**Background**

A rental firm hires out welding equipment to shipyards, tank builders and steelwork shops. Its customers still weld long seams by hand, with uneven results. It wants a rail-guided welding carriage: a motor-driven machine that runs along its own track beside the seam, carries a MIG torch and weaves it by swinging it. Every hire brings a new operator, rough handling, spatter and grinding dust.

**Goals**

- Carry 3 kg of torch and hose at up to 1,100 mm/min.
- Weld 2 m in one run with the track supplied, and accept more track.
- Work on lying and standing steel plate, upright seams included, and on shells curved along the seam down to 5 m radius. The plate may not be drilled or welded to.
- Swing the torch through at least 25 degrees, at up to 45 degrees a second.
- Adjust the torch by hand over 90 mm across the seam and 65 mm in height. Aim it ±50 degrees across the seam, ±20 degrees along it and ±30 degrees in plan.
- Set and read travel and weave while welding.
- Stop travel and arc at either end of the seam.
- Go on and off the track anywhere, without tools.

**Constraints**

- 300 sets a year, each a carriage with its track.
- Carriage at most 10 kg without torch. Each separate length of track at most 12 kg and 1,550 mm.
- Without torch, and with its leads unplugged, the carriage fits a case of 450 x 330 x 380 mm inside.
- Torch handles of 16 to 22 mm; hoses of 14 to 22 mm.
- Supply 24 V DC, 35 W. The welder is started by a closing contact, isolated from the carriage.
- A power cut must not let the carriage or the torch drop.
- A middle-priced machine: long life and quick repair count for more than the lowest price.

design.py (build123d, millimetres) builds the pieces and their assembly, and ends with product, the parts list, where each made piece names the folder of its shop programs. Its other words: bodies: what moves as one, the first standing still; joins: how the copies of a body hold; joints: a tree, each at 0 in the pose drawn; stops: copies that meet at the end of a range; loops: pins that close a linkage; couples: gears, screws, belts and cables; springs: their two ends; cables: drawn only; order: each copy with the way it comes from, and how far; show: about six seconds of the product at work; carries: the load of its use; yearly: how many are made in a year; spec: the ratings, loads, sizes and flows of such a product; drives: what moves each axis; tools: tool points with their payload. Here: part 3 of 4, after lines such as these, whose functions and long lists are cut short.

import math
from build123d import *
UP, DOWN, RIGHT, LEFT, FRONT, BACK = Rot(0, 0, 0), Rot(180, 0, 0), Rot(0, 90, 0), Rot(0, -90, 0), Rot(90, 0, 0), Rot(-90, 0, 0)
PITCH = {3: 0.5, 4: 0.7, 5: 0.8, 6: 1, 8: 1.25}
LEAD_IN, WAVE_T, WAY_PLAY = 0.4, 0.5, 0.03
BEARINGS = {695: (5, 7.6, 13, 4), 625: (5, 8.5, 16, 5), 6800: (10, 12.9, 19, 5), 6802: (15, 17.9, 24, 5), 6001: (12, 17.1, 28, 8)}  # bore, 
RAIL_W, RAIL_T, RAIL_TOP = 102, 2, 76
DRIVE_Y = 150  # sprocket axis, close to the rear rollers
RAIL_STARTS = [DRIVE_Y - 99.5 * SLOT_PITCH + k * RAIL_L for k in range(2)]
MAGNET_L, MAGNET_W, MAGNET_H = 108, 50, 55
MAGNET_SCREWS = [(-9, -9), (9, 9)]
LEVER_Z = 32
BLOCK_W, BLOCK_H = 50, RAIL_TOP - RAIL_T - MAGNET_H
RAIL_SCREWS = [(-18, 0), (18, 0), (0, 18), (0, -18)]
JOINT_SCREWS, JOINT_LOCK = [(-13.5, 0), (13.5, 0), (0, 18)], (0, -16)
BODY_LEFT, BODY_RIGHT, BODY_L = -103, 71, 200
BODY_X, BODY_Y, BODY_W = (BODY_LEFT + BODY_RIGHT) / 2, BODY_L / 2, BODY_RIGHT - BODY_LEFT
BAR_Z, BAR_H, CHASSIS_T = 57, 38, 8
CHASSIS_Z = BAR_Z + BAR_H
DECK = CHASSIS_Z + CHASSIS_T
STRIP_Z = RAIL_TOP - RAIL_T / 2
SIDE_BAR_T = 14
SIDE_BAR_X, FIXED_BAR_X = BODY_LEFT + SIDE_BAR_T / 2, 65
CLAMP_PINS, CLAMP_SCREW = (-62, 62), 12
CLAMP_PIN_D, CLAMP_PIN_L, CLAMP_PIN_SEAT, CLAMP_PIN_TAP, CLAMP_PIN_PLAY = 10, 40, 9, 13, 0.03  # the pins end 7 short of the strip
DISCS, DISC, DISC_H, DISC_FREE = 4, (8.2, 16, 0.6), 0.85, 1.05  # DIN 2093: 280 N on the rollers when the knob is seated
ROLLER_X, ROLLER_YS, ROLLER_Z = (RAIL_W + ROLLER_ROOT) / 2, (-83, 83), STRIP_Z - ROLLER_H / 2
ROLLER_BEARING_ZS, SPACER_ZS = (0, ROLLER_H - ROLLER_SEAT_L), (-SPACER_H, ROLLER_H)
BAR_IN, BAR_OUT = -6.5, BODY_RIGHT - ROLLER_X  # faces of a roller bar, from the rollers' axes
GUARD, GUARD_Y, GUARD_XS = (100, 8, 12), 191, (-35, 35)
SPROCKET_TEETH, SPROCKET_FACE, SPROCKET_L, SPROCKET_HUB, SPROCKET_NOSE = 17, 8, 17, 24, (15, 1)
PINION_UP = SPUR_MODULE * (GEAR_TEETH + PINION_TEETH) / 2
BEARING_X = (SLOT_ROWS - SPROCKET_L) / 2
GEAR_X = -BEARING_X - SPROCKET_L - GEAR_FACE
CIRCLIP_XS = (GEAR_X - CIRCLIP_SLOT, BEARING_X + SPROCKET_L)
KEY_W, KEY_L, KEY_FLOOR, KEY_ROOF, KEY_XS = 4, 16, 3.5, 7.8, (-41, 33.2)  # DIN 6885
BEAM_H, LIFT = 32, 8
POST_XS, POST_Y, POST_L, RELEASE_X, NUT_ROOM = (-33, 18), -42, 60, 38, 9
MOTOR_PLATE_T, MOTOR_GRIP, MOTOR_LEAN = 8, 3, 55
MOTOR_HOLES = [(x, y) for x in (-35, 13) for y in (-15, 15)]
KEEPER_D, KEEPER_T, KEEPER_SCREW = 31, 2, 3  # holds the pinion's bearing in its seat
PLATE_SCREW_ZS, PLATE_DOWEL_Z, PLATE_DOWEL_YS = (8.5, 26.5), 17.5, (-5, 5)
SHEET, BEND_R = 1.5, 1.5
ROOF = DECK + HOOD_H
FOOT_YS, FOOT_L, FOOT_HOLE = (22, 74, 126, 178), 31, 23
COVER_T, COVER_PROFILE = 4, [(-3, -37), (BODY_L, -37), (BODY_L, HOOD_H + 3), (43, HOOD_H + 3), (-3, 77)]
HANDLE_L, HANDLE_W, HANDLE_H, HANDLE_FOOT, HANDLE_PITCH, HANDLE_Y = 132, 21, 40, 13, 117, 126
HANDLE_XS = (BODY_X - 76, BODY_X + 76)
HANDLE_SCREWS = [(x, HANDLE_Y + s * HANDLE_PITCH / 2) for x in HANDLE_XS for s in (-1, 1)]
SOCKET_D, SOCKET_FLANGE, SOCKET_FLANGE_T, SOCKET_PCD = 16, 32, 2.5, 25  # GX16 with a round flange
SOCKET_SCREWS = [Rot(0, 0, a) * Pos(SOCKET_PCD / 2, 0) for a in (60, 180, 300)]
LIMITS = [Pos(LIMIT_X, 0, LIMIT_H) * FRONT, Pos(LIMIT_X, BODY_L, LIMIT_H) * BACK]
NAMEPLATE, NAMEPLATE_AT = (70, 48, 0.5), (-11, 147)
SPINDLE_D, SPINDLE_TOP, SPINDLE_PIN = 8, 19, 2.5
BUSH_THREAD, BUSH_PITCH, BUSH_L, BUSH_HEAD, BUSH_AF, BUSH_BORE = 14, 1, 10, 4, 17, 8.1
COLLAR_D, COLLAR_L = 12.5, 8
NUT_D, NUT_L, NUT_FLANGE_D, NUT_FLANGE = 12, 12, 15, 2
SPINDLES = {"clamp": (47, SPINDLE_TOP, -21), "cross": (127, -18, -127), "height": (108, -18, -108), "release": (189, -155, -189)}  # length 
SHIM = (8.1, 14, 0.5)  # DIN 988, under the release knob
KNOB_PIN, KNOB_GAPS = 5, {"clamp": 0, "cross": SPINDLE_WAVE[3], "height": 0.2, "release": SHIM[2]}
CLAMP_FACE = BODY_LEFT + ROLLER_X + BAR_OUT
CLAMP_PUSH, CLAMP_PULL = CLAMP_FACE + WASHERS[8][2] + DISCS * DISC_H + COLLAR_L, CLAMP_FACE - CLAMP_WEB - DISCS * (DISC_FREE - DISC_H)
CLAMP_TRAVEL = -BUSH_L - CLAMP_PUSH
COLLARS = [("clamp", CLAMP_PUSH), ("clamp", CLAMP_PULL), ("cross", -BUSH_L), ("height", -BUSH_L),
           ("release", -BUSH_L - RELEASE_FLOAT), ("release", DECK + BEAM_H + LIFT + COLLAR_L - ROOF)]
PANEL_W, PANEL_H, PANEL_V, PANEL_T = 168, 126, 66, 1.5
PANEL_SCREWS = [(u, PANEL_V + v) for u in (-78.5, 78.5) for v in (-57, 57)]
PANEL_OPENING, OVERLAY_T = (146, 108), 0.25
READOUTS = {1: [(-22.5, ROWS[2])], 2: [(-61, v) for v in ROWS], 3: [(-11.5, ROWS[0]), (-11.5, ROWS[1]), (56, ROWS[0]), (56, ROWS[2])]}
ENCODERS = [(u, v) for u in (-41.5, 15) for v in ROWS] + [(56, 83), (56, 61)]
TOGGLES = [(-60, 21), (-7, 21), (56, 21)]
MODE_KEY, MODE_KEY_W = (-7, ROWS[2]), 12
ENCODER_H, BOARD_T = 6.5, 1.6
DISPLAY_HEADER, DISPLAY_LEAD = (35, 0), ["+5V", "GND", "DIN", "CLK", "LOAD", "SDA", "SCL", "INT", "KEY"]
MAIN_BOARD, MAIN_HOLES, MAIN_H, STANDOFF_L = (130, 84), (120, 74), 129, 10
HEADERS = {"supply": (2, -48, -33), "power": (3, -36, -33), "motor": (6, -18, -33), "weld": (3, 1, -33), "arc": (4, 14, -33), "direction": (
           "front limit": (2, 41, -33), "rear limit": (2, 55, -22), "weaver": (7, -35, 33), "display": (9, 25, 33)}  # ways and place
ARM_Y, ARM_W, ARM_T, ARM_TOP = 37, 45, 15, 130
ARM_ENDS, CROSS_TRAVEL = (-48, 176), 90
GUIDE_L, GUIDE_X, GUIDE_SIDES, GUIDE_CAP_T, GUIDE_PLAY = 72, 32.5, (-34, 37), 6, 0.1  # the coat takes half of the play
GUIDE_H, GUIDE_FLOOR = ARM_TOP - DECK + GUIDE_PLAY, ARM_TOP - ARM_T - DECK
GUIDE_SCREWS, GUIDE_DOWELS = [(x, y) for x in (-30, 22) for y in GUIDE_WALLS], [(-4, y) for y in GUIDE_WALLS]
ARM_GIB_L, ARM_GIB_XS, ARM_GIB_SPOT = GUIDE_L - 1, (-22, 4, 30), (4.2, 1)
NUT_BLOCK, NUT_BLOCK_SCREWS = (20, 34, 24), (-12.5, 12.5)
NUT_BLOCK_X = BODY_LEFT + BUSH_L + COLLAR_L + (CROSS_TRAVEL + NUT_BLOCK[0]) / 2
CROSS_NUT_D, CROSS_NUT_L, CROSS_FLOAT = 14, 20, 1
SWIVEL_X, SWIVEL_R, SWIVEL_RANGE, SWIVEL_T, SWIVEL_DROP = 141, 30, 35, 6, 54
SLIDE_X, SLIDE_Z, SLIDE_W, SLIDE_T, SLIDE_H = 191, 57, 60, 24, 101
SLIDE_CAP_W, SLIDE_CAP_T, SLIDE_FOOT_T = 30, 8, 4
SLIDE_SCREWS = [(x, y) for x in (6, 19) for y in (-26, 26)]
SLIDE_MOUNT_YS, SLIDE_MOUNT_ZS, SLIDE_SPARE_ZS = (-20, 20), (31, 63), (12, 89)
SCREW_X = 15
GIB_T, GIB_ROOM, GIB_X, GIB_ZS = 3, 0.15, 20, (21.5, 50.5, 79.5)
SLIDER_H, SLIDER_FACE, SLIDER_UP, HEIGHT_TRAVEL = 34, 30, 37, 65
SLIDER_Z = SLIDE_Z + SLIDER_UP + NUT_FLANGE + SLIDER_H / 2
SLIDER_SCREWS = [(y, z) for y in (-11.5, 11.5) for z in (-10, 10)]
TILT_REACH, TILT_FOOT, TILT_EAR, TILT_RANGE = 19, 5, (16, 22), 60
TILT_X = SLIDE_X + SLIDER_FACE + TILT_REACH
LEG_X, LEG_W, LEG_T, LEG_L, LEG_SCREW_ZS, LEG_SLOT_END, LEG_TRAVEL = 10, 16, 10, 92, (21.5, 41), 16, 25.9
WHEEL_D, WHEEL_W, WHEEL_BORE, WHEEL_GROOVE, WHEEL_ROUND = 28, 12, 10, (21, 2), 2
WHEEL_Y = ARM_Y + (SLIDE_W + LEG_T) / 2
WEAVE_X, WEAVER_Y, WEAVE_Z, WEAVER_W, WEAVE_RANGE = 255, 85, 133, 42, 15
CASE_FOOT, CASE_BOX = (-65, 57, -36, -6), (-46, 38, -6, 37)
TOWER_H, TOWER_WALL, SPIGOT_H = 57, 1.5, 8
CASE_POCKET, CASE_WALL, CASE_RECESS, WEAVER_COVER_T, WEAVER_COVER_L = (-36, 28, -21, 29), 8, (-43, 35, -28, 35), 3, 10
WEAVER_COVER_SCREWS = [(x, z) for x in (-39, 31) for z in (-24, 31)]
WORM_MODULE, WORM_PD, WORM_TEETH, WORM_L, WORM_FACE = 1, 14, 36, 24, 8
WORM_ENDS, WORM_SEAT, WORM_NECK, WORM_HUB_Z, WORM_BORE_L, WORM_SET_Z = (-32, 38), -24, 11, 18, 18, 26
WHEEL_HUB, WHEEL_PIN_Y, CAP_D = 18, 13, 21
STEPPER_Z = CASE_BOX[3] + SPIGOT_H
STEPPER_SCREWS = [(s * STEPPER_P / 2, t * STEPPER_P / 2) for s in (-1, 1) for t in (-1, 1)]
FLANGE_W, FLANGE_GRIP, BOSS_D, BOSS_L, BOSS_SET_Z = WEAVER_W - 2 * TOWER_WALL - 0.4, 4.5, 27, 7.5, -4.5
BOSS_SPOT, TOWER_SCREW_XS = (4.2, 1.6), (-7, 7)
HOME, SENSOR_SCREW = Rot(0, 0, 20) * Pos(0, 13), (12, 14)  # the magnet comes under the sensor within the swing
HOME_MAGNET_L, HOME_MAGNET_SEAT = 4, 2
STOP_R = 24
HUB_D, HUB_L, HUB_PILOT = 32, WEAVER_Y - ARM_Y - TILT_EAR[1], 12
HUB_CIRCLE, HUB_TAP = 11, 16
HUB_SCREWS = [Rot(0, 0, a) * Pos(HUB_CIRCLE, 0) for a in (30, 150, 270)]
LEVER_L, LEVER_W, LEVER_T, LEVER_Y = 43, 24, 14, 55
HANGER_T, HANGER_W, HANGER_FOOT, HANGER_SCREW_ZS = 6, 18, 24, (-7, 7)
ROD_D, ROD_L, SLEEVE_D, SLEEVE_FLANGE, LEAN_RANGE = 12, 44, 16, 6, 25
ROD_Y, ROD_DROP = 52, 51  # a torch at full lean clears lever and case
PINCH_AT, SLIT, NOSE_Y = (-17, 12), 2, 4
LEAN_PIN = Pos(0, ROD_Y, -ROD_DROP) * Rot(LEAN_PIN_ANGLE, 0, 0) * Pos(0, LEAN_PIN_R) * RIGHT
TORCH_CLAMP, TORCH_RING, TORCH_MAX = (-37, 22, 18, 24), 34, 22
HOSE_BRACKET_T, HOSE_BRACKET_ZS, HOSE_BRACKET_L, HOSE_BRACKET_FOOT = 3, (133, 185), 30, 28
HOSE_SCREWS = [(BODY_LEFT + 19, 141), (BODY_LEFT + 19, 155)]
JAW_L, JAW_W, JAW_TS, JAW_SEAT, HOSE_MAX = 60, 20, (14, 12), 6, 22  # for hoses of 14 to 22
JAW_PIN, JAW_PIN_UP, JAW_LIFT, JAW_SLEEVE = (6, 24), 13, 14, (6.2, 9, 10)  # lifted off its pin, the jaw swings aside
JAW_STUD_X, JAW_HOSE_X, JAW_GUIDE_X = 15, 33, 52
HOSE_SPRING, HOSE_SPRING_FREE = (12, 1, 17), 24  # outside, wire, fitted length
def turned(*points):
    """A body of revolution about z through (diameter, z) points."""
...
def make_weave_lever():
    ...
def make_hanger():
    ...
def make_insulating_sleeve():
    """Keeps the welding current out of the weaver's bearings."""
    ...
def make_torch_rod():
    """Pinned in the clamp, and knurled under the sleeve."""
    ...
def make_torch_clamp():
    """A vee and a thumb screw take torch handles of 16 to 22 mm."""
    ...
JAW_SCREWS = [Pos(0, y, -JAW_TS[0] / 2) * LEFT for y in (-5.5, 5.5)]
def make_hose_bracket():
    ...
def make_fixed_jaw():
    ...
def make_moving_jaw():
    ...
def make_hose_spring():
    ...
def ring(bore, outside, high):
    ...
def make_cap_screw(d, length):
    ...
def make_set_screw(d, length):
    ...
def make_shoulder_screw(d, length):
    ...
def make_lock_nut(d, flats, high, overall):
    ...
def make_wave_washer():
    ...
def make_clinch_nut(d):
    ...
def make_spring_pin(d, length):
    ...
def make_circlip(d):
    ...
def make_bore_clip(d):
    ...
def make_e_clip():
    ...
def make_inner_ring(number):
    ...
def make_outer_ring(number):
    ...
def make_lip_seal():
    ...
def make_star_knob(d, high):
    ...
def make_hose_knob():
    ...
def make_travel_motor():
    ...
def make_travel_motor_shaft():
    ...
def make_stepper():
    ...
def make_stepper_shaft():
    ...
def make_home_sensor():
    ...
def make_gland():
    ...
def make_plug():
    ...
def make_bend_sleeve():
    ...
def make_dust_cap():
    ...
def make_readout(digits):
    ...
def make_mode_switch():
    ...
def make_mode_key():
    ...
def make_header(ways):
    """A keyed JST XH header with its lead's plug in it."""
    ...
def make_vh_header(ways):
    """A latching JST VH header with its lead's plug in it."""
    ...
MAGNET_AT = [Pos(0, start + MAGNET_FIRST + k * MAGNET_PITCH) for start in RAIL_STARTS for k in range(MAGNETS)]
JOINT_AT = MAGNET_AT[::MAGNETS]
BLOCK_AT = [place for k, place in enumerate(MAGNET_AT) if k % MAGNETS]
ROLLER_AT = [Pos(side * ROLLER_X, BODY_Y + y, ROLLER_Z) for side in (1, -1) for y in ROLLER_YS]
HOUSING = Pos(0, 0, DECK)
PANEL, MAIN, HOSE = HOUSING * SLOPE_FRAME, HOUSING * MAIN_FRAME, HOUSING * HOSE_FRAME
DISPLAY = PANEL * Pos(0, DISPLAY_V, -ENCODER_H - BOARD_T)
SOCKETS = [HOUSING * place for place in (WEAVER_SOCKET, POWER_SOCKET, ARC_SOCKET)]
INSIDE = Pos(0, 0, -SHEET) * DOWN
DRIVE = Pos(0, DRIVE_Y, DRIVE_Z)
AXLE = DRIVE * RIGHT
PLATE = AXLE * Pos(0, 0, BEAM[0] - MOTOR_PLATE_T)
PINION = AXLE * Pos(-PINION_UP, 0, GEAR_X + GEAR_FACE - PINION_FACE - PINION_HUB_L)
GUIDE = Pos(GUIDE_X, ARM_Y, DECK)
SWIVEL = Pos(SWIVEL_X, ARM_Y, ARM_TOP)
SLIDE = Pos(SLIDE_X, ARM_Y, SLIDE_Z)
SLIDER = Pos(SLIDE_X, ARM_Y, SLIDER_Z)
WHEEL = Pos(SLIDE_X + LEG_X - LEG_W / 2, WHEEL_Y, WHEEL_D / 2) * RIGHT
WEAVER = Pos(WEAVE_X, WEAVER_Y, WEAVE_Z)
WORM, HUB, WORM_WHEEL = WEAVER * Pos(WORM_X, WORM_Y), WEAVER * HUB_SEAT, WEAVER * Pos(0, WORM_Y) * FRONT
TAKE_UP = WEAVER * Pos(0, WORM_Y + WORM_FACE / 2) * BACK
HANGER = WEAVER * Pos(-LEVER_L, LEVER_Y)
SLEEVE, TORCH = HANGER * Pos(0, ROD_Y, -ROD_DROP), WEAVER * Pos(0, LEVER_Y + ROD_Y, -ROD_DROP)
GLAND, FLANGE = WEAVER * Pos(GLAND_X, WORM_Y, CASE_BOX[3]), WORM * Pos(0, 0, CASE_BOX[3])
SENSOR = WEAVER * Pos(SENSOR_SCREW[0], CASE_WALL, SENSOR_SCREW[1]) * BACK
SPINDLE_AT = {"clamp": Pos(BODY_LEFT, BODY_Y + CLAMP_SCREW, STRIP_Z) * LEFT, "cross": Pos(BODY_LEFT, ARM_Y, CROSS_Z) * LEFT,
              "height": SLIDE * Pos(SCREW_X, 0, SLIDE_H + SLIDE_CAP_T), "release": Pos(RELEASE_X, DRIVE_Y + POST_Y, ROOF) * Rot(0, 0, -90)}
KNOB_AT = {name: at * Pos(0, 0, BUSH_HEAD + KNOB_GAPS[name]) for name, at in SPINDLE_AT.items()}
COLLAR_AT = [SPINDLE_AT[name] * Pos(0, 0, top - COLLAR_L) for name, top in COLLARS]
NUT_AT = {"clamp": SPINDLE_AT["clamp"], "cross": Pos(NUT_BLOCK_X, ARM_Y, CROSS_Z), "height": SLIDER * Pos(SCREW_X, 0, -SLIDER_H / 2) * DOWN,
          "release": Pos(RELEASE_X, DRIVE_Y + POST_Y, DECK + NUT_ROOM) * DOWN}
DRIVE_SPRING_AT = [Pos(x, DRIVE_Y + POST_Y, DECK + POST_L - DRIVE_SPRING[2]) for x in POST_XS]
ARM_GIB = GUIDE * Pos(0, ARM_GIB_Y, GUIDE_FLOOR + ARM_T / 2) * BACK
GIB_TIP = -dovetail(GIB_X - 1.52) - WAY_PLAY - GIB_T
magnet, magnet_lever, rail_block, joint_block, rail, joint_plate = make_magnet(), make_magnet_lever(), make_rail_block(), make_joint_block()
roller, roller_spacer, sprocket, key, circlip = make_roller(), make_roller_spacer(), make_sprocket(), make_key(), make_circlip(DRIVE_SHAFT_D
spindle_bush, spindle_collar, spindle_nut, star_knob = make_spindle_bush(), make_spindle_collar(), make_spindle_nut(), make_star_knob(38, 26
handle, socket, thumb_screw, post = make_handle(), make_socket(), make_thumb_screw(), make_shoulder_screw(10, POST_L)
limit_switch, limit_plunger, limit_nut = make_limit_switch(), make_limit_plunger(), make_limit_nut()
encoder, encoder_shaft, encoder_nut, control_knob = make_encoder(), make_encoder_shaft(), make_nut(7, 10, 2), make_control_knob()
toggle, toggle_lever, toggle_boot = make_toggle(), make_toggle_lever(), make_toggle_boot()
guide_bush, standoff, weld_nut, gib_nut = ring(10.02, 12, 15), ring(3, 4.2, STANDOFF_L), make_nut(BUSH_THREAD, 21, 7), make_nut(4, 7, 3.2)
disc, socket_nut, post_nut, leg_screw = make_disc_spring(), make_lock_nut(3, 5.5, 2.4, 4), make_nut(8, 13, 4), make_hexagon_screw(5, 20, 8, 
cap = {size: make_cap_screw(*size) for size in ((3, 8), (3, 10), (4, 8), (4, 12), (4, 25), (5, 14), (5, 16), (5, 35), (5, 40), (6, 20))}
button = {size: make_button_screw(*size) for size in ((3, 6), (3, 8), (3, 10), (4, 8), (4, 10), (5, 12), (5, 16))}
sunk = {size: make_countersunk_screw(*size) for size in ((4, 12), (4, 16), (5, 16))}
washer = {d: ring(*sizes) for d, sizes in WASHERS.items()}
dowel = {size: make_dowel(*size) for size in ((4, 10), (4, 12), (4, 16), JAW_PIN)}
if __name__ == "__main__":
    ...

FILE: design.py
    guide_pin, roller_pin, drive_spring, arm_gib_screw = make_guide_pin(), make_roller_pin(), make_drive_spring(), make_set_screw(4, 16)
    pin = {size: make_spring_pin(*size) for size in ((SPINDLE_PIN, 12), (SPINDLE_PIN, 16), (3, 24))}
    clinch = {d: make_clinch_nut(d) for d in CLINCH_HOLE}
    inner, outer = ({number: make(number) for number in BEARINGS} for make in (make_inner_ring, make_outer_ring))
    readout = {digits: make_readout(digits) for digits in READOUTS}
    header = {ways: make_header(ways) for ways in (2, 3, 4, 6, 7, 9)}

    assembly = Compound(children=[
        *[at * magnet for at in MAGNET_AT],  # Magnet
        *[at * Pos(MAGNET_L / 2, 0, LEVER_Z) * RIGHT * magnet_lever for at in MAGNET_AT],  # Magnet lever
        *[at * Pos(0, 0, MAGNET_H) * rail_block for at in BLOCK_AT],  # Rail block
        *[at * Pos(0, 0, MAGNET_H) * joint_block for at in JOINT_AT],  # Joint block
        *[at * Pos(x, y, MAGNET_H + BLOCK_H - 7) * cap[6, 20] for at in MAGNET_AT for x, y in MAGNET_SCREWS],  # Magnet screw
        *[Pos(0, start, RAIL_TOP - RAIL_T) * rail for start in RAIL_STARTS],  # Rail
        *[at * Pos(0, 0, RAIL_TOP) * joint_plate for at in JOINT_AT],  # Joint plate
        *[at * Pos(x, y, RAIL_TOP) * button[5, 12] for at in BLOCK_AT for x, y in RAIL_SCREWS],  # Rail screw
        *[at * Pos(x, y, RAIL_TOP + RAIL_T) * button[5, 12] for at in JOINT_AT for x, y in JOINT_SCREWS],  # Rail screw
        JOINT_AT[1] * Pos(*JOINT_LOCK, RAIL_TOP + RAIL_T) * button[5, 12],  # Rail screw

        Pos(0, 0, CHASSIS_Z) * make_chassis_plate(),  # Chassis plate
        Pos(SIDE_BAR_X, BODY_Y, BAR_Z) * make_side_bar(),  # Side bar
        Pos(ROLLER_X, BODY_Y, BAR_Z) * make_fixed_roller_bar(),  # Fixed roller bar
        Pos(-ROLLER_X, BODY_Y, BAR_Z) * Rot(0, 0, 180) * make_clamp_roller_bar(),  # Clamp roller bar
        *[Pos(x, y, DECK) * sunk[4, 16] for x, y in CHASSIS_SCREWS],  # Bar screw
        *[Pos(x, y, DECK - 16.5) * dowel[4, 16] for x, y in CHASSIS_DOWELS],  # Bar dowel
        Pos(0, GUARD_Y, CHASSIS_Z - GUARD[2]) * make_finger_guard(),  # Finger guard
        *[Pos(x, GUARD_Y, DECK) * sunk[4, 16] for x in GUARD_XS],  # Guard screw
        *[Pos(BODY_LEFT + SIDE_BAR_T - CLAMP_PIN_SEAT, BODY_Y + y, STRIP_Z) * RIGHT * guide_pin for y in CLAMP_PINS],  # Guide pin
        *[Pos(BODY_LEFT, BODY_Y + y, STRIP_Z) * LEFT * sunk[5, 16] for y in CLAMP_PINS],  # Guide pin screw
        *[Pos(-ROLLER_X - BAR_OUT, BODY_Y + y, STRIP_Z) * RIGHT * guide_bush for y in CLAMP_PINS],  # Guide bush
        *[at * roller for at in ROLLER_AT],  # Roller
        *[at * Pos(0, 0, z) * outer[695] for at in ROLLER_AT for z in ROLLER_BEARING_ZS],  # Roller bearing outer
        *[at * Pos(0, 0, z) * inner[695] for at in ROLLER_AT for z in ROLLER_BEARING_ZS],  # Roller bearing inner
        *[at * Pos(0, 0, z) * roller_spacer for at in ROLLER_AT for z in SPACER_ZS],  # Roller spacer
        *[at * Pos(0, 0, BAR_Z - ROLLER_Z) * roller_pin for at in ROLLER_AT],  # Roller pin

        SPINDLE_AT["clamp"] * make_clamp_spindle(),  # Clamp spindle
        SPINDLE_AT["cross"] * make_cross_spindle(),  # Cross spindle
        SPINDLE_AT["height"] * make_height_spindle(),  # Height spindle
        SPINDLE_AT["release"] * make_release_spindle(),  # Release spindle
        SPINDLE_AT["clamp"] * make_clamp_bush(),  # Clamp bush
        *[SPINDLE_AT[name] * spindle_bush for name in ("cross", "height", "release")],  # Spindle bush
        *[at * spindle_collar for at in COLLAR_AT],  # Spindle collar
        *[at * Pos(0, 0, COLLAR_L / 2) * RIGHT * pin[SPINDLE_PIN, 12] for at in COLLAR_AT],  # Collar pin
        *[SPINDLE_AT["clamp"] * Pos(0, 0, CLAMP_PUSH - COLLAR_L - (k + 0.5) * DISC_H) * (DOWN if k % 2 else UP) * disc for k in range(DISCS)],  # Disc spring
        SPINDLE_AT["clamp"] * Pos(0, 0, CLAMP_FACE) * washer[8],  # Thrust washer
        SPINDLE_AT["release"] * Pos(0, 0, BUSH_HEAD) * ring(*SHIM),  # Release shim
        SPINDLE_AT["cross"] * Pos(0, 0, BUSH_HEAD) * make_wave_washer(),  # Cross wave washer
        *[at * Pos(0, 0, KNOB_PIN) * RIGHT * pin[SPINDLE_PIN, 16] for at in KNOB_AT.values()],  # Knob pin
        *[KNOB_AT[name] * star_knob for name in ("clamp", "cross", "height")],  # Star knob
        KNOB_AT["release"] * make_star_knob(32, 22),  # Release knob
        *[NUT_AT[name] * spindle_nut for name in ("height", "release")],  # Spindle nut
        NUT_AT["cross"] * make_cross_nut(),  # Cross nut

        DRIVE * make_drive_block(),  # Drive block
        *[Pos(POST_XS[1], DRIVE_Y + POST_Y, DECK + z) * guide_bush for z in (0.5, BEAM_H - 15.5)],  # Post bush
        *[Pos(x, DRIVE_Y + POST_Y, DECK) * post for x in POST_XS],  # Post
        *[Pos(x, DRIVE_Y + POST_Y, CHASSIS_Z) * DOWN * post_nut for x in POST_XS],  # Post nut
        *[at * DOWN * washer[10] for at in DRIVE_SPRING_AT],  # Post washer
        *[at * drive_spring for at in DRIVE_SPRING_AT],  # Drive spring
        *[DRIVE * at * make_bore_clip(28) for at in DRIVE_CLIPS],  # Drive bearing clip
        AXLE * make_drive_shaft(),  # Drive shaft
        *[AXLE * Pos(0, 0, z) * outer[6001] for z in (-BEARING_X, BEARING_X - 8)],  # Drive bearing outer
        *[AXLE * Pos(0, 0, z) * inner[6001] for z in (-BEARING_X, BEARING_X - 8)],  # Drive bearing inner
        *[AXLE * Pos(0, 0, z) * sprocket for z in (-BEARING_X - SPROCKET_L, BEARING_X)],  # Sprocket
        AXLE * Pos(0, 0, GEAR_X) * make_drive_gear(),  # Drive gear
        *[AXLE * Pos(0, 0, z) * key for z in KEY_XS],  # Key
        *[AXLE * Pos(0, 0, z + 0.05) * circlip for z in CIRCLIP_XS],  # Circlip
        PLATE * make_motor_plate(),  # Motor plate
        *[PLATE * Pos(-z, POST_Y) * DOWN * cap[5, 16] for z in PLATE_SCREW_ZS],  # Motor plate screw
        *[PLATE * Pos(-PLATE_DOWEL_Z, POST_Y + y) * dowel[4, 16] for y in PLATE_DOWEL_YS],  # Motor plate dowel
        PLATE * MOTOR_SEAT * make_travel_motor(),  # Travel motor
        PLATE * Pos(-PINION_UP, 0) * make_travel_motor_shaft(),  # Travel motor shaft
        *[PLATE * MOTOR_SEAT * Pos(x, y, MOTOR_GRIP) * cap[4, 8] for x, y in MOTOR_HOLES],  # Travel motor screw
        PINION * make_pinion(),  # Pinion
        PINION * outer[6802],  # Pinion bearing outer
        PINION * inner[6802],  # Pinion bearing inner
        PLATE * KEEPER_SEAT * make_bearing_keeper(),  # Bearing keeper
        PLATE * KEEPER_SEAT * Pos(0, 0, KEEPER_T) * cap[KEEPER_SCREW, 8],  # Keeper screw, thread lock

        HOUSING * make_hood(),  # Hood
        HOUSING * make_left_wall(),  # Left wall
        HOUSING * make_cover_frame(),  # Cover frame
        HOUSING * make_side_cover(),  # Side cover
        Pos(*NAMEPLATE_AT, ROOF) * make_nameplate(),  # Nameplate
        *[SPINDLE_AT[name] * INSIDE * weld_nut for name in ("cross", "release")],  # Weld nut
        *[HOUSING * at * INSIDE * clinch[4] for at in FRAME_SCREWS],  # Cover clinch nut
        *[HOUSING * at * Pos(0, 0, COVER_T) * button[4, 10] for at in COVER_SCREWS],  # Cover screw
        *[Pos(BODY_LEFT + FOOT_HOLE, y, DECK + SHEET) * clinch[4] for y in FOOT_YS],  # Foot clinch nut
        *[Pos(BODY_LEFT + FOOT_HOLE, y, CHASSIS_Z) * DOWN * sunk[4, 12] for y in FOOT_YS],  # Housing screw
        *[Pos(x, HANDLE_Y, ROOF) * handle for x in HANDLE_XS],  # Handle
        *[Pos(x, y, ROOF) * INSIDE * clinch[5] for x, y in HANDLE_SCREWS],  # Handle clinch nut
        *[Pos(x, y, ROOF + HANDLE_FOOT) * make_cap_screw(5, 20) for x, y in HANDLE_SCREWS],  # Handle screw
        SOCKETS[0] * socket,  # Weaver socket
        SOCKETS[1] * socket,  # Power socket
        SOCKETS[2] * socket,  # Arc socket
        *[at * screw * Pos(0, 0, SOCKET_FLANGE_T) * button[3, 10] for at in SOCKETS for screw in SOCKET_SCREWS],  # Socket screw
        *[at * screw * INSIDE * socket_nut for at in SOCKETS for screw in SOCKET_SCREWS],  # Socket nut
        SOCKETS[0] * make_plug(),  # Weaver plug
        SOCKETS[0] * make_bend_sleeve(),  # Bend sleeve
        SOCKETS[0] * make_dust_cap(),  # Dust cap
        *[HOUSING * at * limit_switch for at in LIMITS],  # Limit switch
        *[HOUSING * at * limit_plunger for at in LIMITS],  # Limit plunger
        *[HOUSING * at * limit_nut for at in LIMITS],  # Limit switch nut
        MAIN * make_main_board(),  # Main board
        *[MAIN * Pos(x, y, -STANDOFF_L) * standoff for x, y in MAIN_SCREWS],  # Standoff
        *[MAIN * Pos(x, y, BOARD_T) * button[3, 6] for x, y in MAIN_SCREWS],  # Board screw
        MAIN * Pos(*HEADERS["supply"][1:], BOARD_T) * make_vh_header(2),  # Connector VH 2 way
        MAIN * Pos(*HEADERS["power"][1:], BOARD_T) * make_vh_header(3),  # Connector VH 3 way
        *[MAIN * Pos(*HEADERS[name][1:], BOARD_T) * header[2] for name in ("front limit", "rear limit")],  # Connector 2 way
        *[MAIN * Pos(*HEADERS[name][1:], BOARD_T) * header[3] for name in ("weld", "direction")],  # Connector 3 way
        MAIN * Pos(*HEADERS["arc"][1:], BOARD_T) * header[4],  # Connector 4 way
        MAIN * Pos(*HEADERS["motor"][1:], BOARD_T) * header[6],  # Connector 6 way
        MAIN * Pos(*HEADERS["weaver"][1:], BOARD_T) * header[7],  # Connector 7 way
        MAIN * Pos(*HEADERS["display"][1:], BOARD_T) * header[9],  # Connector 9 way
        DISPLAY * Pos(*DISPLAY_HEADER) * Rot(0, 0, 90) * DOWN * header[9],  # Connector 9 way

        PANEL * make_panel(),  # Panel
        PANEL * Pos(0, 0, PANEL_T) * make_overlay(),  # Overlay
        *[PANEL * Pos(u, v) * INSIDE * clinch[3] for u, v in PANEL_SCREWS],  # Panel clinch nut
        *[PANEL * Pos(u, v, PANEL_T) * button[3, 6] for u, v in PANEL_SCREWS],  # Panel screw
        DISPLAY * make_display_board(),  # Display board
        *[PANEL * Pos(u, v, -ENCODER_H) * readout[1] for u, v in READOUTS[1]],  # Readout 1 digit
        *[PANEL * Pos(u, v, -ENCODER_H) * readout[2] for u, v in READOUTS[2]],  # Readout 2 digit
        *[PANEL * Pos(u, v, -ENCODER_H) * readout[3] for u, v in READOUTS[3]],  # Readout 3 digit
        *[PANEL * Pos(u, v) * encoder for u, v in ENCODERS],  # Encoder
        *[PANEL * Pos(u, v) * encoder_shaft for u, v in ENCODERS],  # Encoder shaft
        *[PANEL * Pos(u, v, PANEL_T) * encoder_nut for u, v in ENCODERS],  # Encoder nut
        *[PANEL * Pos(u, v) * control_knob for u, v in ENCODERS],  # Control knob
        *[PANEL * Pos(u, v) * toggle for u, v in TOGGLES],  # Toggle switch
        *[PANEL * Pos(u, v) * toggle_lever for u, v in TOGGLES],  # Toggle lever
        *[PANEL * Pos(u, v, PANEL_T + OVERLAY_T) * toggle_boot for u, v in TOGGLES],  # Toggle boot
        PANEL * Pos(*MODE_KEY, -ENCODER_H) * make_mode_switch(),  # Mode switch
        PANEL * Pos(*MODE_KEY, -ENCODER_H) * make_mode_key(),  # Mode key

        HOUSING * make_hose_bracket(),  # Hose bracket
        *[HOUSING * Pos(x, BODY_L, z) * BACK * INSIDE * clinch[4] for x, z in HOSE_SCREWS],  # Hose clinch nut
        *[HOUSING * Pos(x, BODY_L + HOSE_BRACKET_T, z) * BACK * button[4, 8] for x, z in HOSE_SCREWS],  # Hose bracket screw
        HOSE * make_fixed_jaw(),  # Fixed jaw
        HOSE * make_moving_jaw(),  # Moving jaw
        *[HOSE * at * Pos(0, 0, HOSE_BRACKET_T) * button[4, 10] for at in JAW_SCREWS],  # Jaw screw
        HOSE * Pos(JAW_GUIDE_X, 0, JAW_PIN_UP) * DOWN * dowel[JAW_PIN],  # Jaw pin
        HOSE * Pos(JAW_STUD_X, 0, JAW_TS[1]) * ring(*JAW_SLEEVE),  # Jaw sleeve
        HOSE * Pos(JAW_STUD_X, 0, JAW_TS[1]) * make_hose_spring(),  # Hose spring
        HOSE * Pos(JAW_STUD_X, 0, JAW_TS[1] + HOSE_SPRING[2]) * make_hose_knob(),  # Hose knob

        GUIDE * make_arm_guide(),  # Arm guide
        GUIDE * Pos(0, 0, GUIDE_H) * make_guide_cap(),  # Guide cap
        *[GUIDE * Pos(x, y, GUIDE_H + GUIDE_CAP_T) * cap[5, 40] for x, y in GUIDE_SCREWS],  # Guide screw
        *[GUIDE * Pos(x, y, -7.5) * dowel[4, 16] for x, y in GUIDE_DOWELS],  # Guide dowel
        ARM_GIB * make_arm_gib(),  # Arm gib
        *[ARM_GIB * Pos(x, 0, GIB_T - ARM_GIB_SPOT[1] + 16) * arm_gib_screw for x in ARM_GIB_XS],  # Arm gib screw
        *[ARM_GIB * Pos(x, 0, GUIDE_SIDES[1] - ARM_GIB_Y) * gib_nut for x in ARM_GIB_XS],  # Arm gib nut
        Pos(GUIDE_X + GUIDE_L / 2, ARM_Y, ARM_TOP - ARM_T / 2) * RIGHT * Rot(0, 0, 90) * make_arm_wiper(),  # Arm wiper
        Pos(0, ARM_Y, ARM_TOP) * make_cross_arm(),  # Cross arm
        Pos(NUT_BLOCK_X, ARM_Y, ARM_TOP) * make_nut_block(),  # Nut block
        *[Pos(NUT_BLOCK_X, ARM_Y + y, ARM_TOP + NUT_BLOCK[2]) * cap[5, 35] for y in NUT_BLOCK_SCREWS],  # Nut block screw
        SWIVEL * make_swivel_bracket(),  # Swivel bracket
        SWIVEL * Pos(0, 0, SWIVEL_T) * ring(6.4, 12, WAVE_T),  # Swivel wave washer
        *[SWIVEL * Pos(x, 0, SWIVEL_T + z) * cap[6, 20] for x, z in ((0, WAVE_T), (SWIVEL_R, 0))],  # Swivel bolt

        SLIDE * make_slide_body(),  # Slide body
        *[SLIDE * Pos(-SWIVEL_T, y, z) * LEFT * cap[5, 14] for y in SLIDE_MOUNT_YS for z in SLIDE_MOUNT_ZS],  # Slide screw
        SLIDE * Pos(0, 0, SLIDE_H) * make_slide_cap(),  # Slide cap
        *[SLIDE * Pos(x, y, SLIDE_H + SLIDE_CAP_T - 3.5) * cap[3, 10] for x, y in SLIDE_SCREWS],  # Slide cap screw
        SLIDE * Pos(0, 0, -SLIDE_FOOT_T) * make_slide_foot(),  # Slide foot
        *[SLIDE * Pos(x, y, -SLIDE_FOOT_T) * DOWN * button[3, 10] for x, y in SLIDE_SCREWS],  # Slide foot screw
        SLIDE * Pos(0, 0, (SLIDE_H - GIB_L) / 2) * make_gib(),  # Gib
        *[SLIDE * Pos(GIB_X, GIB_TIP - 12, z) * FRONT * make_set_screw(4, 12) for z in GIB_ZS],  # Gib screw
        *[SLIDE * Pos(GIB_X, -SLIDE_W / 2, z) * FRONT * Rot(0, 0, 30) * gib_nut for z in GIB_ZS],  # Gib nut
        SLIDER * make_slider(),  # Slider
        SLIDER * Pos(SLIDER_FACE, 0) * make_tilt_bracket(),  # Tilt bracket
        *[SLIDER * Pos(SLIDER_FACE + TILT_FOOT, y, z) * RIGHT * cap[4, 12] for y, z in SLIDER_SCREWS],  # Tilt bracket screw
        Pos(SLIDE_X + LEG_X, WHEEL_Y, WHEEL_D / 2) * make_wheel_leg(),  # Wheel leg
        *[SLIDE * Pos(LEG_X, SLIDE_W / 2 + LEG_T, z) * BACK * washer[5] for z in LEG_SCREW_ZS],  # Leg washer
        *[SLIDE * Pos(LEG_X, SLIDE_W / 2 + LEG_T + 1, z) * BACK * leg_screw for z in LEG_SCREW_ZS],  # Leg screw
        WHEEL * make_shoulder_screw(8, 30),  # Wheel axle
        WHEEL * Pos(0, 0, LEG_W) * washer[8],  # Wheel washer
        WHEEL * Pos(0, 0, LEG_W + 1.8) * make_support_wheel(),  # Support wheel
        WHEEL * Pos(0, 0, LEG_W + 1.8) * ring(8.02, WHEEL_BORE, WHEEL_W),  # Wheel bush
        WHEEL * DOWN * washer[6],  # Axle washer
        WHEEL * Pos(0, 0, -1.6) * DOWN * make_lock_nut(6, 10, 5.2, 7),  # Axle nut

        HUB * make_tilt_hub(),  # Tilt hub
        *[HUB * at * Pos(0, 0, HUB_L - 8) * cap[4, 25] for at in HUB_SCREWS],  # Hub screw
        HUB * Pos(0, HUB_CIRCLE, HUB_L - 7) * dowel[4, 12],  # Tilt stop pin
        Pos(TILT_X, ARM_Y + TILT_EAR[0], SLIDER_Z) * FRONT * washer[8],  # Tilt washer
        Pos(TILT_X, ARM_Y + TILT_EAR[0] - 1.6, SLIDER_Z) * FRONT * ring(8.4, 16, WAVE_T),  # Tilt wave washer
        Pos(TILT_X, ARM_Y + TILT_EAR[0] - 1.6 - WAVE_T, SLIDER_Z) * FRONT * make_cap_screw(8, 20),  # Tilt bolt
        WEAVER * make_weaver_case(),  # Weaver case
        WEAVER * Pos(0, WEAVER_W) * make_weaver_cover(),  # Weaver cover
        *[WEAVER * Pos(x, WEAVER_W, z) * BACK * button[3, 8] for x, z in WEAVER_COVER_SCREWS],  # Weaver cover screw
        FLANGE * make_motor_flange(),  # Motor flange
        FLANGE * Pos(0, BOSS_D / 2 - BOSS_SPOT[1] + 6, BOSS_SET_Z) * BACK * make_set_screw(4, 6),  # Flange set screw
        FLANGE * make_tower(),  # Tower
        WORM * Pos(0, 0, CASE_BOX[3] + TOWER_H - TOWER_WALL) * make_tower_lid(),  # Tower lid
        *[WORM * Pos(x, WEAVER_W / 2, CASE_BOX[3] + SPIGOT_H / 2) * BACK * button[3, 6] for x in TOWER_SCREW_XS],  # Tower screw
        WORM * Pos(0, 0, STEPPER_Z) * make_stepper(),  # Weave motor
        WORM * Pos(0, 0, STEPPER_Z) * make_stepper_shaft(),  # Weave motor shaft
        *[FLANGE * Pos(x, y, SPIGOT_H - FLANGE_GRIP) * DOWN * cap[3, 8] for x, y in STEPPER_SCREWS],  # Weave motor screw
        WORM * make_worm(),  # Worm
        WORM * Pos(0, 7, WORM_SET_Z) * BACK * make_set_screw(3, 5),  # Worm set screw
        WORM * Pos(0, 0, WORM_SEAT) * DOWN * make_bore_clip(16),  # Worm bearing clip
        WORM * Pos(0, 0, WORM_SEAT - 5) * outer[625],  # Worm bearing outer
        WORM * Pos(0, 0, WORM_SEAT - 5) * inner[625],  # Worm bearing inner
        WORM * Pos(0, 0, WORM_SEAT - 5.6) * make_e_clip(),  # Worm clip
        WORM * Pos(0, 0, CASE_FOOT[2]) * make_bearing_cap(),  # Bearing cap
        WORM_WHEEL * make_worm_wheel(),  # Worm wheel
        WORM_WHEEL * HOME * Pos(0, 0, WORM_FACE / 2 - HOME_MAGNET_SEAT) * turned((0, 0), (4, 0), (4, HOME_MAGNET_L), (0, HOME_MAGNET_L)),  # Home magnet
        WEAVER * Pos(0, WHEEL_PIN_Y) * make_spring_pin(3, 16),  # Worm wheel pin
        WEAVER * BACK * make_weave_shaft(),  # Weave shaft
        TAKE_UP * make_take_up_spring(),  # Take-up spring
        *[WEAVER * Pos(0, y) * BACK * outer[6800] for y in (CASE_WALL - 5, WEAVER_W - WEAVER_COVER_L)],  # Weave bearing outer
        *[WEAVER * Pos(0, y) * BACK * inner[6800] for y in (CASE_WALL - 5, WEAVER_W - WEAVER_COVER_L)],  # Weave bearing inner
        WEAVER * Pos(0, WEAVER_W) * BACK * make_lip_seal(),  # Lip seal
        SENSOR * make_home_sensor(),  # Home sensor
        SENSOR * Pos(0, 0, 5) * button[3, 8],  # Sensor screw
        GLAND * make_gland(),  # Cable gland

        WEAVER * Pos(0, LEVER_Y) * make_weave_lever(),  # Weave lever
        WEAVER * Pos(0, LEVER_Y) * pin[3, 24],  # Lever pin
        WEAVER * Pos(-STOP_R, WEAVER_W - 2.5) * BACK * dowel[4, 16],  # Stop pin
        HANGER * make_hanger(),  # Hanger
        *[HANGER * Pos(-HANGER_T, 0, z) * LEFT * button[5, 16] for z in HANGER_SCREW_ZS],  # Hanger screw
        HANGER * Pos(*PINCH_AT, HANGER_FOOT / 2 - ROD_DROP) * thumb_screw,  # Thumb screw
        TORCH * Pos(TORCH_MAX / 2 + 20, 0) * RIGHT * thumb_screw,  # Thumb screw
        SLEEVE * RIGHT * make_insulating_sleeve(),  # Insulating sleeve
        SLEEVE * Pos(-HANGER_FOOT - 0.05, 0) * LEFT * make_circlip(SLEEVE_D),  # Sleeve circlip
        HANGER * LEAN_PIN * Pos(0, 0, -7) * dowel[4, 10],  # Lean stop pin
        TORCH * Pos(TORCH_CLAMP[0] + 16, 0) * LEFT * make_torch_rod(),  # Torch rod
        TORCH * Pos(TORCH_CLAMP[0] + 8, 0) * pin[3, 24],  # Rod pin

        TORCH * make_torch_clamp(),  # Torch clamp
    ])


# Product

X, Y, Z = [1, 0, 0], [0, 1, 0], [0, 0, 1]


def minus(way):
    return [-v for v in way]


def point(place, x=0, y=0, z=0):
    return [round(v, 3) for v in (place * Pos(x, y, z)).position]


def way(place, x=0, y=0, z=1):
    return [round(v, 6) for v in (place * Pos(x, y, z)).position - place.position]


def each(name, last=1, first=1):
    return [f"{name}-{k}" for k in range(first, last + 1)]


def one(*names):
    return [f"{name}-1" for name in names]


def made(material, finish, *names):
    return {name: {"folder": name.lower().replace(" ", "_").replace("-", "_"), "material": material, "finish": finish} for name in names}


def bought(what, material, finish, grams, **more):
    return {"bought": what, "material": material, "finish": finish, "grams": grams, **more}


def thread(male, d, pitch, start, end):
    return {"male": male, "d": d, "pitch": pitch, "from": start, "to": end}


def put(copies, side, travel):
    return {"put": [copies] if isinstance(copies, str) else copies, "from": side, "travel": travel}


def group(name, first, *steps):
    return {"group": name, "steps": [{"put": [first] if isinstance(first, str) else first}, *steps]}


def bearing(name, k):
    return [f"{name} bearing outer-{k}", f"{name} bearing inner-{k}"]


def joint(name, kind, on, moves, at, axis, span=None, **more):
    return {"name": name, "type": kind, "on": on, "moves": moves, "at": at, "axis": axis, **({"range": span} if span else {}), **more}


# Screws in tapped holes and the spindle bushes go in with medium thread locker; gears, worm, spindles and ways are greased.
STANDARD = {
    "ISO4762 M3x8": ["Weave motor screw", "Keeper screw, thread lock"], "ISO4762 M3x10": ["Slide cap screw"], "ISO4762 M4x8": ["Travel motor screw"], "ISO4762 M4x12": ["Tilt bracket screw"],
    "ISO4762 M4x25": ["Hub screw"], "ISO4762 M5x14": ["Slide screw"], "ISO4762 M5x16": ["Motor plate screw"], "ISO4762 M5x20": ["Handle screw"], "ISO4762 M5x35": ["Nut block screw"],
    "ISO4762 M5x40": ["Guide screw"], "ISO4762 M6x20": ["Magnet screw", "Swivel bolt"], "ISO4762 M8x20": ["Tilt bolt"], "ISO4017 M5x20": ["Leg screw"],
    "ISO7380 M3x6": ["Board screw", "Panel screw", "Tower screw"], "ISO7380 M3x8": ["Sensor screw", "Weaver cover screw"], "ISO7380 M3x10": ["Socket screw", "Slide foot screw"],
    "ISO7380 M4x8": ["Hose bracket screw"], "ISO7380 M4x10": ["Cover screw", "Jaw screw"], "ISO7380 M5x12": ["Rail screw"], "ISO7380 M5x16": ["Hanger screw"],
    "ISO10642 M4x12": ["Housing screw"], "ISO10642 M4x16": ["Bar screw", "Guard screw"], "ISO10642 M5x16": ["Guide pin screw"],
    "ISO4026 M3x5": ["Worm set screw"], "ISO4026 M4x6": ["Flange set screw"], "ISO4026 M4x12": ["Gib screw"], "ISO4026 M4x16": ["Arm gib screw"],
    "ISO4032 M4": ["Gib nut", "Arm gib nut"], "ISO4035 M8": ["Post nut"], "ISO10511 M3": ["Socket nut"], "ISO7040 M6": ["Axle nut"],
    "ISO7089 M5": ["Leg washer"], "ISO7089 M6": ["Axle washer"], "ISO7089 M8": ["Wheel washer", "Tilt washer", "Thrust washer"], "ISO7089 M10": ["Post washer"],
    "ISO2338 4x10": ["Lean stop pin"], "ISO2338 4x12": ["Tilt stop pin"], "ISO2338 4x16": ["Bar dowel", "Guide dowel", "Motor plate dowel", "Stop pin"],
    "ISO2338 6x24": ["Jaw pin"],
    "CLINCH M3": ["Panel clinch nut"], "CLINCH M4": ["Cover clinch nut", "Foot clinch nut", "Hose clinch nut"], "CLINCH M5": ["Handle clinch nut"], "STANDOFF M3x10": ["Standoff"],
    "DIN137 M6": ["Swivel wave washer"], "DIN137 M8": ["Tilt wave washer"], "DIN6799 3.2": ["Worm clip"], "MAGNET 4x4": ["Home magnet"],
    **{f"BEARING {number}": [f"{name} bearing outer", f"{name} bearing inner"] for name, number in (("Roller", 695), ("Drive", 6001), ("Pinion", 6802), ("Worm", 625), ("Weave", 6800))},
}
MAGNET_UNIT = "switchable magnetic V-block with lever, 35 kgf"
TRAVEL_UNIT = "worm gear motor 24 V 10 rpm, 3.5 N m, 58 x 40, shaft 8 mm, with Hall encoder"
WEAVE_UNIT = "NEMA stepper motor 14, 35 x 47, D shaft 5, 0.3 N m, 1 A"
LIMIT_UNIT = "sealed plunger limit switch M8, normally closed, 24 V 1 A"
ENCODER_UNIT = "EC11 incremental rotary encoder, 20 detents, D shaft 6 x 15, 5 V"
TOGGLE_UNIT = "toggle switch M12 with black bat, on-off-on, SPDT, 6 A 30 V"
KEY_UNIT = "tactile switch 12 x 12 with flat square cap, 2.6 N"

pieces = {
    **made("stainless spring steel 301", "stainless steel", "Rail"),
    **made("stainless steel 304", "stainless steel", "Joint plate", "Clamp spindle", "Cross spindle", "Height spindle", "Release spindle", "Hose spring"),
    **made("stainless steel 303", "stainless steel", "Spindle collar", "Guide pin", "Roller pin", "Weave shaft", "Torch rod"),
    **made("spring steel", "zinc steel", "Drive spring", "Take-up spring"),
    **made("aluminium 6061-T6", "aluminium", "Rail block", "Joint block", "Chassis plate", "Side bar", "Fixed roller bar", "Clamp roller bar", "Drive block", "Motor plate",
           "Arm guide", "Guide cap", "Cross arm", "Nut block", "Swivel bracket", "Slide body", "Slide cap", "Finger guard", "Slider", "Tilt bracket", "Wheel leg",
           "Weave lever", "Hanger", "Torch clamp", "Fixed jaw", "Moving jaw", "Motor flange"),
    **made("aluminium 7075-T6", "aluminium", "Slide foot", "Support wheel"),
    **made("aluminium 6061-T6", "black anodised", "Weaver case", "Weaver cover", "Tilt hub", "Bearing cap"),
    **made("aluminium 6063-T6", "black paint", "Tower"),
    **made("aluminium 5052-H32", "black paint", "Tower lid", "Side cover"),
    **made("aluminium 5052-H32", "#4a4d53 paint", "Panel"),
    **made("aluminium 5052-H32", "aluminium", "Nameplate", "Hose bracket"),
    **made("steel DC01", "black paint", "Hood", "Left wall", "Cover frame"),
    **made("steel C45", "blackened steel", "Drive shaft", "Drive gear", "Pinion"),
    **made("alloy steel 42CrMo4", "steel", "Worm"),
    **made("case-hardening steel 16MnCr5", "blackened steel", "Roller", "Sprocket"),
    **made("brass C360", "brass", "Roller spacer", "Gib", "Arm gib"),
    **made("brass C360", "nickel", "Spindle bush", "Clamp bush"),
    **made("felt", "grey felt", "Arm wiper"),
    **made("phosphor bronze", "bronze", "Spindle nut", "Cross nut", "Worm wheel"),
    **made("phenolic laminate", "black plastic", "Insulating sleeve"),
    **made("PET", "clear", "Overlay"),
    **made("FR4", "green", "Main board", "Display board"),
    **made("stainless steel 304", "stainless steel", "Bearing keeper"),
    **{name: {"bought": size, **({"finish": "blackened steel"} if size.startswith("ISO4762") else {})} for size, names in STANDARD.items() for name in names},
    "Magnet": bought(MAGNET_UNIT, "steel", "black paint", 1850, threads=[thread(False, 6, 1, [x, y, MAGNET_H], [x, y, MAGNET_H - 10]) for x, y in MAGNET_SCREWS]),
    "Magnet lever": bought(MAGNET_UNIT, "steel", "nickel", 45),
    "Travel motor": bought(TRAVEL_UNIT, "zinc alloy", "zinc alloy", 405, threads=[thread(False, 4, 0.7, [x, y, 0], [x, y, -6]) for x, y in MOTOR_HOLES]),
    "Travel motor shaft": bought(TRAVEL_UNIT, "steel", "steel", 20),
    "Weave motor": bought(WEAVE_UNIT, "laminated steel", "black paint", 240, threads=[thread(False, 3, 0.5, [x, y, 0], [x, y, 4]) for x, y in STEPPER_SCREWS]),
    "Weave motor shaft": bought(WEAVE_UNIT, "stainless steel 303", "ground steel", 4),
    "Limit switch": bought(LIMIT_UNIT, "PA6", "black plastic", 8, threads=[thread(True, 8, 0.75, [0, 0, -SHEET], [0, 0, 8 - SHEET])]),
    "Limit plunger": bought(LIMIT_UNIT, "stainless steel 303", "stainless steel", 3),
    "Limit switch nut": bought("round dress nut M8x0.75", "brass", "nickel", 3, threads=[thread(False, 8, 0.75, [0, 0, 0], [0, 0, 6])]),
    "Encoder": bought(ENCODER_UNIT, "zinc steel", "zinc steel", 4, threads=[thread(True, 7, 0.75, [0, 0, 0.5], [0, 0, 5])]),
    "Encoder shaft": bought(ENCODER_UNIT, "aluminium", "aluminium", 1.1),
    "Encoder nut": bought("thin panel nut M7x0.75, hexagon 10, 2 thick, brass", "brass", "nickel", 0.8, threads=[thread(False, 7, 0.75, [0, 0, 0], [0, 0, 2])]),
    "Control knob": bought("control knob for shaft 6 mm D, 14 x 14, black", "ABS", "black plastic", 1.7),
    "Toggle switch": bought(TOGGLE_UNIT, "thermoset plastic", "black plastic", 12, threads=[thread(True, 12, 0.75, [0, 0, 0.5], [0, 0, 8])]),
    "Toggle lever": bought(TOGGLE_UNIT, "PA6", "black plastic", 1),
    "Toggle boot": bought("toggle half boot with moulded-in nut M12x0.75", "silicone", "black rubber", 3, threads=[thread(False, 12, 0.75, [0, 0, 0], [0, 0, 7])]),
    "Mode switch": bought(KEY_UNIT, "PA6", "black plastic", 0.8),
    "Mode key": bought(KEY_UNIT, "acetal (POM)", "grey plastic", 0.8),
    **{f"Readout {n} digit": bought(f"LED display, {n} digit, 7 segments, 0.36 inch, red, common cathode, 20 mA", "epoxy", "#80141a plastic", 1.1 * n) for n in READOUTS},
    **{f"Connector {n} way": bought(f"JST XH header with plug, {n} pins, 3 A", "PA6", "white plastic", 0.3 * n) for n in (2, 3, 4, 6, 7, 9)},
    **{f"Connector VH {n} way": bought(f"JST VH header with plug, {n} pins, 10 A", "PA6", "white plastic", 0.7 * n) for n in (2, 3)},
    **{f"{name} socket": bought(f"GX16 aviation connector, round flange socket, {n} pins, 5 A", "zinc alloy", "nickel", 16) for name, n in (("Weaver", 7), ("Power", 3), ("Arc", 2))},
    "Weaver plug": bought("GX16 aviation plug, 7 contacts, with cable clamp, 5 A", "zinc alloy", "nickel", 28, threads=[thread(False, SOCKET_D, 1, [0, 0, 4.5], [0, 0, 9])]),
    "Bend sleeve": bought("rubber bend sleeve for a 7 mm cable", "rubber", "black rubber", 1),
    "Dust cap": bought("dust cap with strap for GX16 socket", "rubber", "black rubber", 2),
    "Cable gland": bought("nylon dome gland M12x1.5 for a 7 mm cable, IP68", "PA6", "black plastic", 4, threads=[thread(True, 12, 1.5, [0, 0, 0], [0, 0, -7])]),
    "Home sensor": bought("Hall sensor in flat housing, open collector, 5 V", "PA6", "black plastic", 2),
    "Handle": bought("bridge handle, 117 mm centres, for M5", "PA6-GF30", "black plastic", 45),
    "Star knob": bought("star knob 38, steel bush, bore 8, cross-drilled", "bakelite", "black plastic", 28),
    "Release knob": bought("star knob 32, steel bush, bore 8, cross-drilled", "bakelite", "black plastic", 20),
    "Hose knob": bought("star knob 38, M6x40 steel stud", "steel", "black plastic", 28, threads=[thread(True, 6, 1, [0, 0, 0], [0, 0, -40])]),
    "Thumb screw": bought("knurled thumb screw M5 x 20, with collar, head 20 x 11.5", "steel", "zinc steel", 17, threads=[thread(True, 5, 0.8, [0, 0, 0], [0, 0, -20])]),
    "Post": bought("shoulder screw 10 x 60, M8, ISO 7379, 12.9", "alloy steel 12.9", "blackened steel", 51.2, threads=[thread(True, 8, 1.25, [0, 0, 0], [0, 0, -13])]),
    "Wheel axle": bought("shoulder screw 8 x 30, M6, ISO 7379, 12.9", "alloy steel 12.9", "steel", 19, threads=[thread(True, 6, 1, [0, 0, 0], [0, 0, -11])]),
    "Jaw sleeve": bought("distance sleeve 6.2 x 9 x 10", "brass", "nickel", 2.8),
    "Weld nut": bought("thin hexagon weld nut M14x1, unplated", "mild steel S235", "steel", 12, threads=[thread(False, BUSH_THREAD, BUSH_PITCH, [0, 0, 0], [0, 0, 7])]),
    **{name: bought(f"wrapped composite bush {size}", "mild steel strip with sintered bronze and PTFE lining", "tin-plated steel", grams)
       for name, size, grams in (("Guide bush", "10 x 12 x 15", 3.9), ("Post bush", "10 x 12 x 15", 3.9), ("Wheel bush", "8 x 10 x 12", 2.5))},
    **{name: bought(f"slotted spring pin ISO 8752 {size}, heavy duty", "spring steel", "oiled spring steel", grams, flexible=True)
       for name, size, grams in (("Collar pin", "2.5 x 12", 0.3), ("Knob pin", "2.5 x 16", 0.4), ("Worm wheel pin", "3 x 16", 0.5), ("Lever pin", "3 x 24", 0.8), ("Rod pin", "3 x 24", 0.8))},
    "Disc spring": bought("disc spring DIN 2093 B, 16 x 8.2 x 0.6, 410 N", "spring steel 51CrV4", "blackened spring steel", 0.7, flexible=True),
    "Cross wave washer": bought("wave spring washer 8 x 14 x 0.15, for 8 mm shaft, 25 N", "spring steel", "bright steel", 0.12, flexible=True),
    "Release shim": bought("shim ring 8 x 14 x 0.5, DIN 988", "stainless steel 304", "stainless steel", 0.4),
    "Key": bought("round-ended feather key 4 x 4 x 16, DIN 6885", "steel C45", "bright steel", 1.9),
    "Circlip": bought("external retaining ring 12 x 1, DIN 471", "spring steel", "blackened spring steel", 0.5, flexible=True),
    "Sleeve circlip": bought("external retaining ring 16 x 1, DIN 471", "spring steel", "blackened spring steel", 0.8, flexible=True),
    "Drive bearing clip": bought("internal retaining ring 28 x 1.2, DIN 472", "spring steel", "blackened spring steel", 1.8, flexible=True),
    "Worm bearing clip": bought("internal retaining ring 16 x 1, DIN 472", "spring steel", "blackened spring steel", 0.6, flexible=True),
    "Lip seal": bought("rotary shaft seal 10 x 17 x 3, nbr", "rubber NBR", "black rubber", 0.6),
}
for name in ("Rail screw", "Panel screw", "Socket screw", "Gib screw", "Jaw screw", "Guide pin screw"):
    pieces[name]["finish"] = "stainless steel"
pieces["Weaver socket"]["threads"] = [thread(True, SOCKET_D, 1, [0, 0, 4], [0, 0, 9])]
pieces["Spindle bush"]["threads"] = [thread(True, BUSH_THREAD, BUSH_PITCH, [0, 0, -2], [0, 0, -BUSH_L])]
pieces["Clamp bush"]["threads"] = [*pieces["Spindle bush"]["threads"], thread(False, SPINDLE_D, PITCH[8], [0, 0, BUSH_HEAD], [0, 0, -BUSH_L])]
pieces["Cross nut"]["threads"] = [thread(False, SPINDLE_D, PITCH[8], [CROSS_NUT_D / 2, 0, 0], [-CROSS_NUT_D / 2, 0, 0])]
pieces["Spindle nut"]["threads"] = [thread(False, SPINDLE_D, PITCH[8], [0, 0, NUT_FLANGE], [0, 0, -NUT_L])]
pieces["Side bar"]["threads"] = [thread(False, BUSH_THREAD, BUSH_PITCH, *[[x - SIDE_BAR_T / 2, CLAMP_SCREW, STRIP_Z - BAR_Z] for x in (0, BUSH_L - 0.5)])]
pieces["Slide body"]["threads"] = [thread(False, 4, PITCH[4], [GIB_X, -SLIDE_W / 2, z], [GIB_X, GIB_TIP, z]) for z in GIB_ZS]
pieces["Slide cap"]["threads"] = [thread(False, BUSH_THREAD, BUSH_PITCH, [SCREW_X, 0, SLIDE_CAP_T], [SCREW_X, 0, 0])]
for name, (_, *ends) in SPINDLES.items():
    pieces[f"{name.title()} spindle"]["threads"] = [thread(True, SPINDLE_D, PITCH[8], *[[0, 0, z] for z in ends])]

# Hand screws: the body that each slide runs on, the body that it moves, its knob and nut, the slide's axis and range
HAND_SCREWS = {"clamp": ("carriage", "clamp bar", "Star knob-1", "Clamp bush-1", minus(X), [0, CLAMP_TRAVEL]),
               "cross": ("carriage", "arm", "Star knob-2", "Cross nut-1", X, [-CROSS_TRAVEL / 2, CROSS_TRAVEL / 2]),
               "height": ("height slide", "slider", "Star knob-3", "Spindle nut-1", Z, [-SLIDER_UP, HEIGHT_TRAVEL - SLIDER_UP]),
               "release": ("carriage", "drive block", "Release knob-1", "Spindle nut-2", Z, [0, LIFT])}
FEED = PITCH[8] / 360  # mm a degree
CLAMP_OPEN = -round(CLAMP_TRAVEL / FEED)
# The carriage welds as far as the last magnet carries its rear rollers. The strip beyond is the tail that the next rail's joint block takes.
TRAVEL = [math.ceil(RAIL_STARTS[0]), math.floor(MAGNET_AT[-1].position.Y + BLOCK_W / 2 - BODY_Y - ROLLER_YS[1])]


def collars(name):
    return [f"{piece}-{k}" for k, (owner, _) in enumerate(COLLARS, 1) if owner == name for piece in ("Spindle collar", "Collar pin")]


def roller_core(k):
    return [f"Roller pin-{k}", *each("Roller bearing inner", 2 * k, 2 * k - 1), *each("Roller spacer", 2 * k, 2 * k - 1)]


READOUT_COPIES = [copy for n, places in READOUTS.items() for copy in each(f"Readout {n} digit", len(places))]
MAIN_CONNECTORS = [*each("Connector 2 way", 2), *each("Connector 3 way", 2),
                   *one("Connector VH 2 way", "Connector VH 3 way", "Connector 4 way", "Connector 6 way", "Connector 7 way", "Connector 9 way")]
HOOD_INSERTS = [*each("Handle clinch nut", 4), *each("Panel clinch nut", 4), *each("Hose clinch nut", 2), *each("Standoff", 4)]

bodies = {
    "track": each("Rail", 2),
    "carriage": [*one("Chassis plate", "Side bar", "Fixed roller bar", "Hood", "Left wall", "Side cover", "Nameplate", "Weaver socket", "Power socket", "Arc socket", "Weaver plug",
                      "Bend sleeve", "Dust cap", "Main board", "Panel", "Display board", "Mode switch", "Hose bracket", "Fixed jaw", "Jaw pin", "Hose spring", "Arm guide", "Guide cap"),
                 *each("Bar screw", 8), *each("Bar dowel", 4), *each("Guide pin", 2), *roller_core(1), *roller_core(2), "Clamp bush-1", "Spindle bush-1", "Spindle bush-3", *each("Post", 2),
                 *each("Weld nut", 2), *HOOD_INSERTS, *each("Cover screw", 7), *each("Foot clinch nut", 4), *each("Housing screw", 4), *each("Handle", 2), *each("Handle screw", 4),
                 *each("Socket screw", 9), *each("Limit switch", 2), *each("Limit switch nut", 2), *each("Board screw", 4), *MAIN_CONNECTORS, "Connector 9 way-2", *each("Panel screw", 4),
                 *READOUT_COPIES, *each("Encoder", 8), *each("Encoder nut", 8), *each("Toggle switch", 3), *each("Toggle boot", 3), *each("Hose bracket screw", 2), *each("Jaw screw", 2),
                 *each("Guide screw", 4), *each("Guide dowel", 2), *one("Cover frame", "Overlay", "Finger guard"), *each("Cover clinch nut", 5), *each("Guard screw", 2),
                 *each("Post nut", 2), *each("Socket nut", 9), *each("Guide pin screw", 2), *each("Drive spring", 2), "Release shim-1",
                 *one("Arm gib", "Arm wiper"), *each("Arm gib screw", 3), *each("Arm gib nut", 3)],
    "clamp bar": ["Clamp roller bar-1", "Thrust washer-1", *each("Guide bush", 2), *roller_core(3), *roller_core(4)],
    "drive block": [*one("Drive block", "Motor plate", "Travel motor", "Pinion bearing outer"), "Spindle nut-2", *each("Post bush", 2), *each("Drive bearing outer", 2), *each("Drive bearing clip", 2),
                    *each("Motor plate screw", 2), *each("Motor plate dowel", 2), *each("Travel motor screw", 4), *each("Post washer", 2), *one("Bearing keeper", "Keeper screw, thread lock")],
    "sprocket shaft": [*one("Drive shaft", "Drive gear"), *each("Sprocket", 2), *each("Key", 2), *each("Circlip", 2), *each("Drive bearing inner", 2)],
    "motor shaft": one("Travel motor shaft", "Pinion", "Pinion bearing inner"),
    "arm": [*one("Cross arm", "Nut block", "Cross nut", "Swivel wave washer"), *each("Nut block screw", 2), *each("Swivel bolt", 2)],
    "height slide": [*one("Swivel bracket", "Slide body", "Slide cap", "Slide foot", "Gib"), "Spindle bush-2", *each("Slide screw", 4), *each("Slide cap screw", 4),
                     *each("Slide foot screw", 4), *each("Gib screw", 3), *each("Gib nut", 3), *each("Leg washer", 2), *each("Leg screw", 2)],
    "slider": [*one("Slider", "Tilt bracket"), "Spindle nut-1", *each("Tilt bracket screw", 4)],
    "wheel leg": one("Wheel leg", "Wheel axle", "Wheel washer", "Axle washer", "Axle nut"),
    "support wheel": one("Support wheel", "Wheel bush"),
    "weaver": [*one("Weaver case", "Weaver cover", "Tilt hub", "Tilt stop pin", "Tilt washer", "Tilt wave washer", "Tilt bolt", "Tower", "Tower lid", "Weave motor", "Worm bearing outer", "Bearing cap", "Lip seal",
                    "Worm bearing clip", "Home sensor", "Sensor screw", "Cable gland", "Motor flange", "Flange set screw", "Take-up spring"),
               *each("Hub screw", 3), *each("Weaver cover screw", 4), *each("Tower screw", 2), *each("Weave motor screw", 4), *each("Weave bearing outer", 2)],
    "worm shaft": one("Worm", "Weave motor shaft", "Worm set screw", "Worm bearing inner", "Worm clip"),
    "weave arm": [*one("Weave shaft", "Worm wheel", "Home magnet", "Worm wheel pin", "Weave lever", "Lever pin", "Stop pin"), *each("Weave bearing inner", 2), *each("Hanger screw", 2)],
    "hanger": one("Hanger", "Lean stop pin", "Thumb screw"),
    "torch clamp": one("Torch clamp", "Torch rod", "Rod pin", "Insulating sleeve", "Sleeve circlip"),
    "torch screw": ["Thumb screw-2"],
    "hose jaw": one("Moving jaw", "Jaw sleeve"),
    "hose knob": one("Hose knob"),
    "mode key": one("Mode key"),
    **{f"{name} spindle": [f"{name.title()} spindle-1", *collars(name), f"Knob pin-{k}", screw[2]] for k, (name, screw) in enumerate(HAND_SCREWS.items(), 1)},
    **{f"roller {k}": [f"Roller-{k}", *each("Roller bearing outer", 2 * k, 2 * k - 1)] for k in range(1, 5)},
    **{f"dial {k}": [f"Encoder shaft-{k}", f"Control knob-{k}"] for k in range(1, 9)},
    **{f"toggle {k}": [f"Toggle lever-{k}"] for k in range(1, 4)},
    **{f"plunger {k}": [f"Limit plunger-{k}"] for k in range(1, 3)},
    **{f"magnet lever {k}": [f"Magnet lever-{k}"] for k in range(1, 9)},
}
bodies["clamp spindle"] += each("Disc spring", DISCS)
bodies["cross spindle"] += one("Cross wave washer")

HOSE_KNOB_IN = 360 * (HOSE_SPRING[2] - JAW_SLEEVE[2]) / PITCH[6]

joints = [
    # The rails have open ends, so that more can be joined on. The plungers stop travel and arc at a low stiffener, or at a magnetic stand set at the seam's end.
    joint("travel", "slide", "track", "carriage", [0, BODY_Y, STRIP_Z], Y, TRAVEL, comes_out=True),
    joint("swivel", "hinge", "arm", "height slide", point(SWIVEL), Z, [-SWIVEL_RANGE, SWIVEL_RANGE], holds_by=["Swivel bolt-2", "Swivel bracket-1"]),
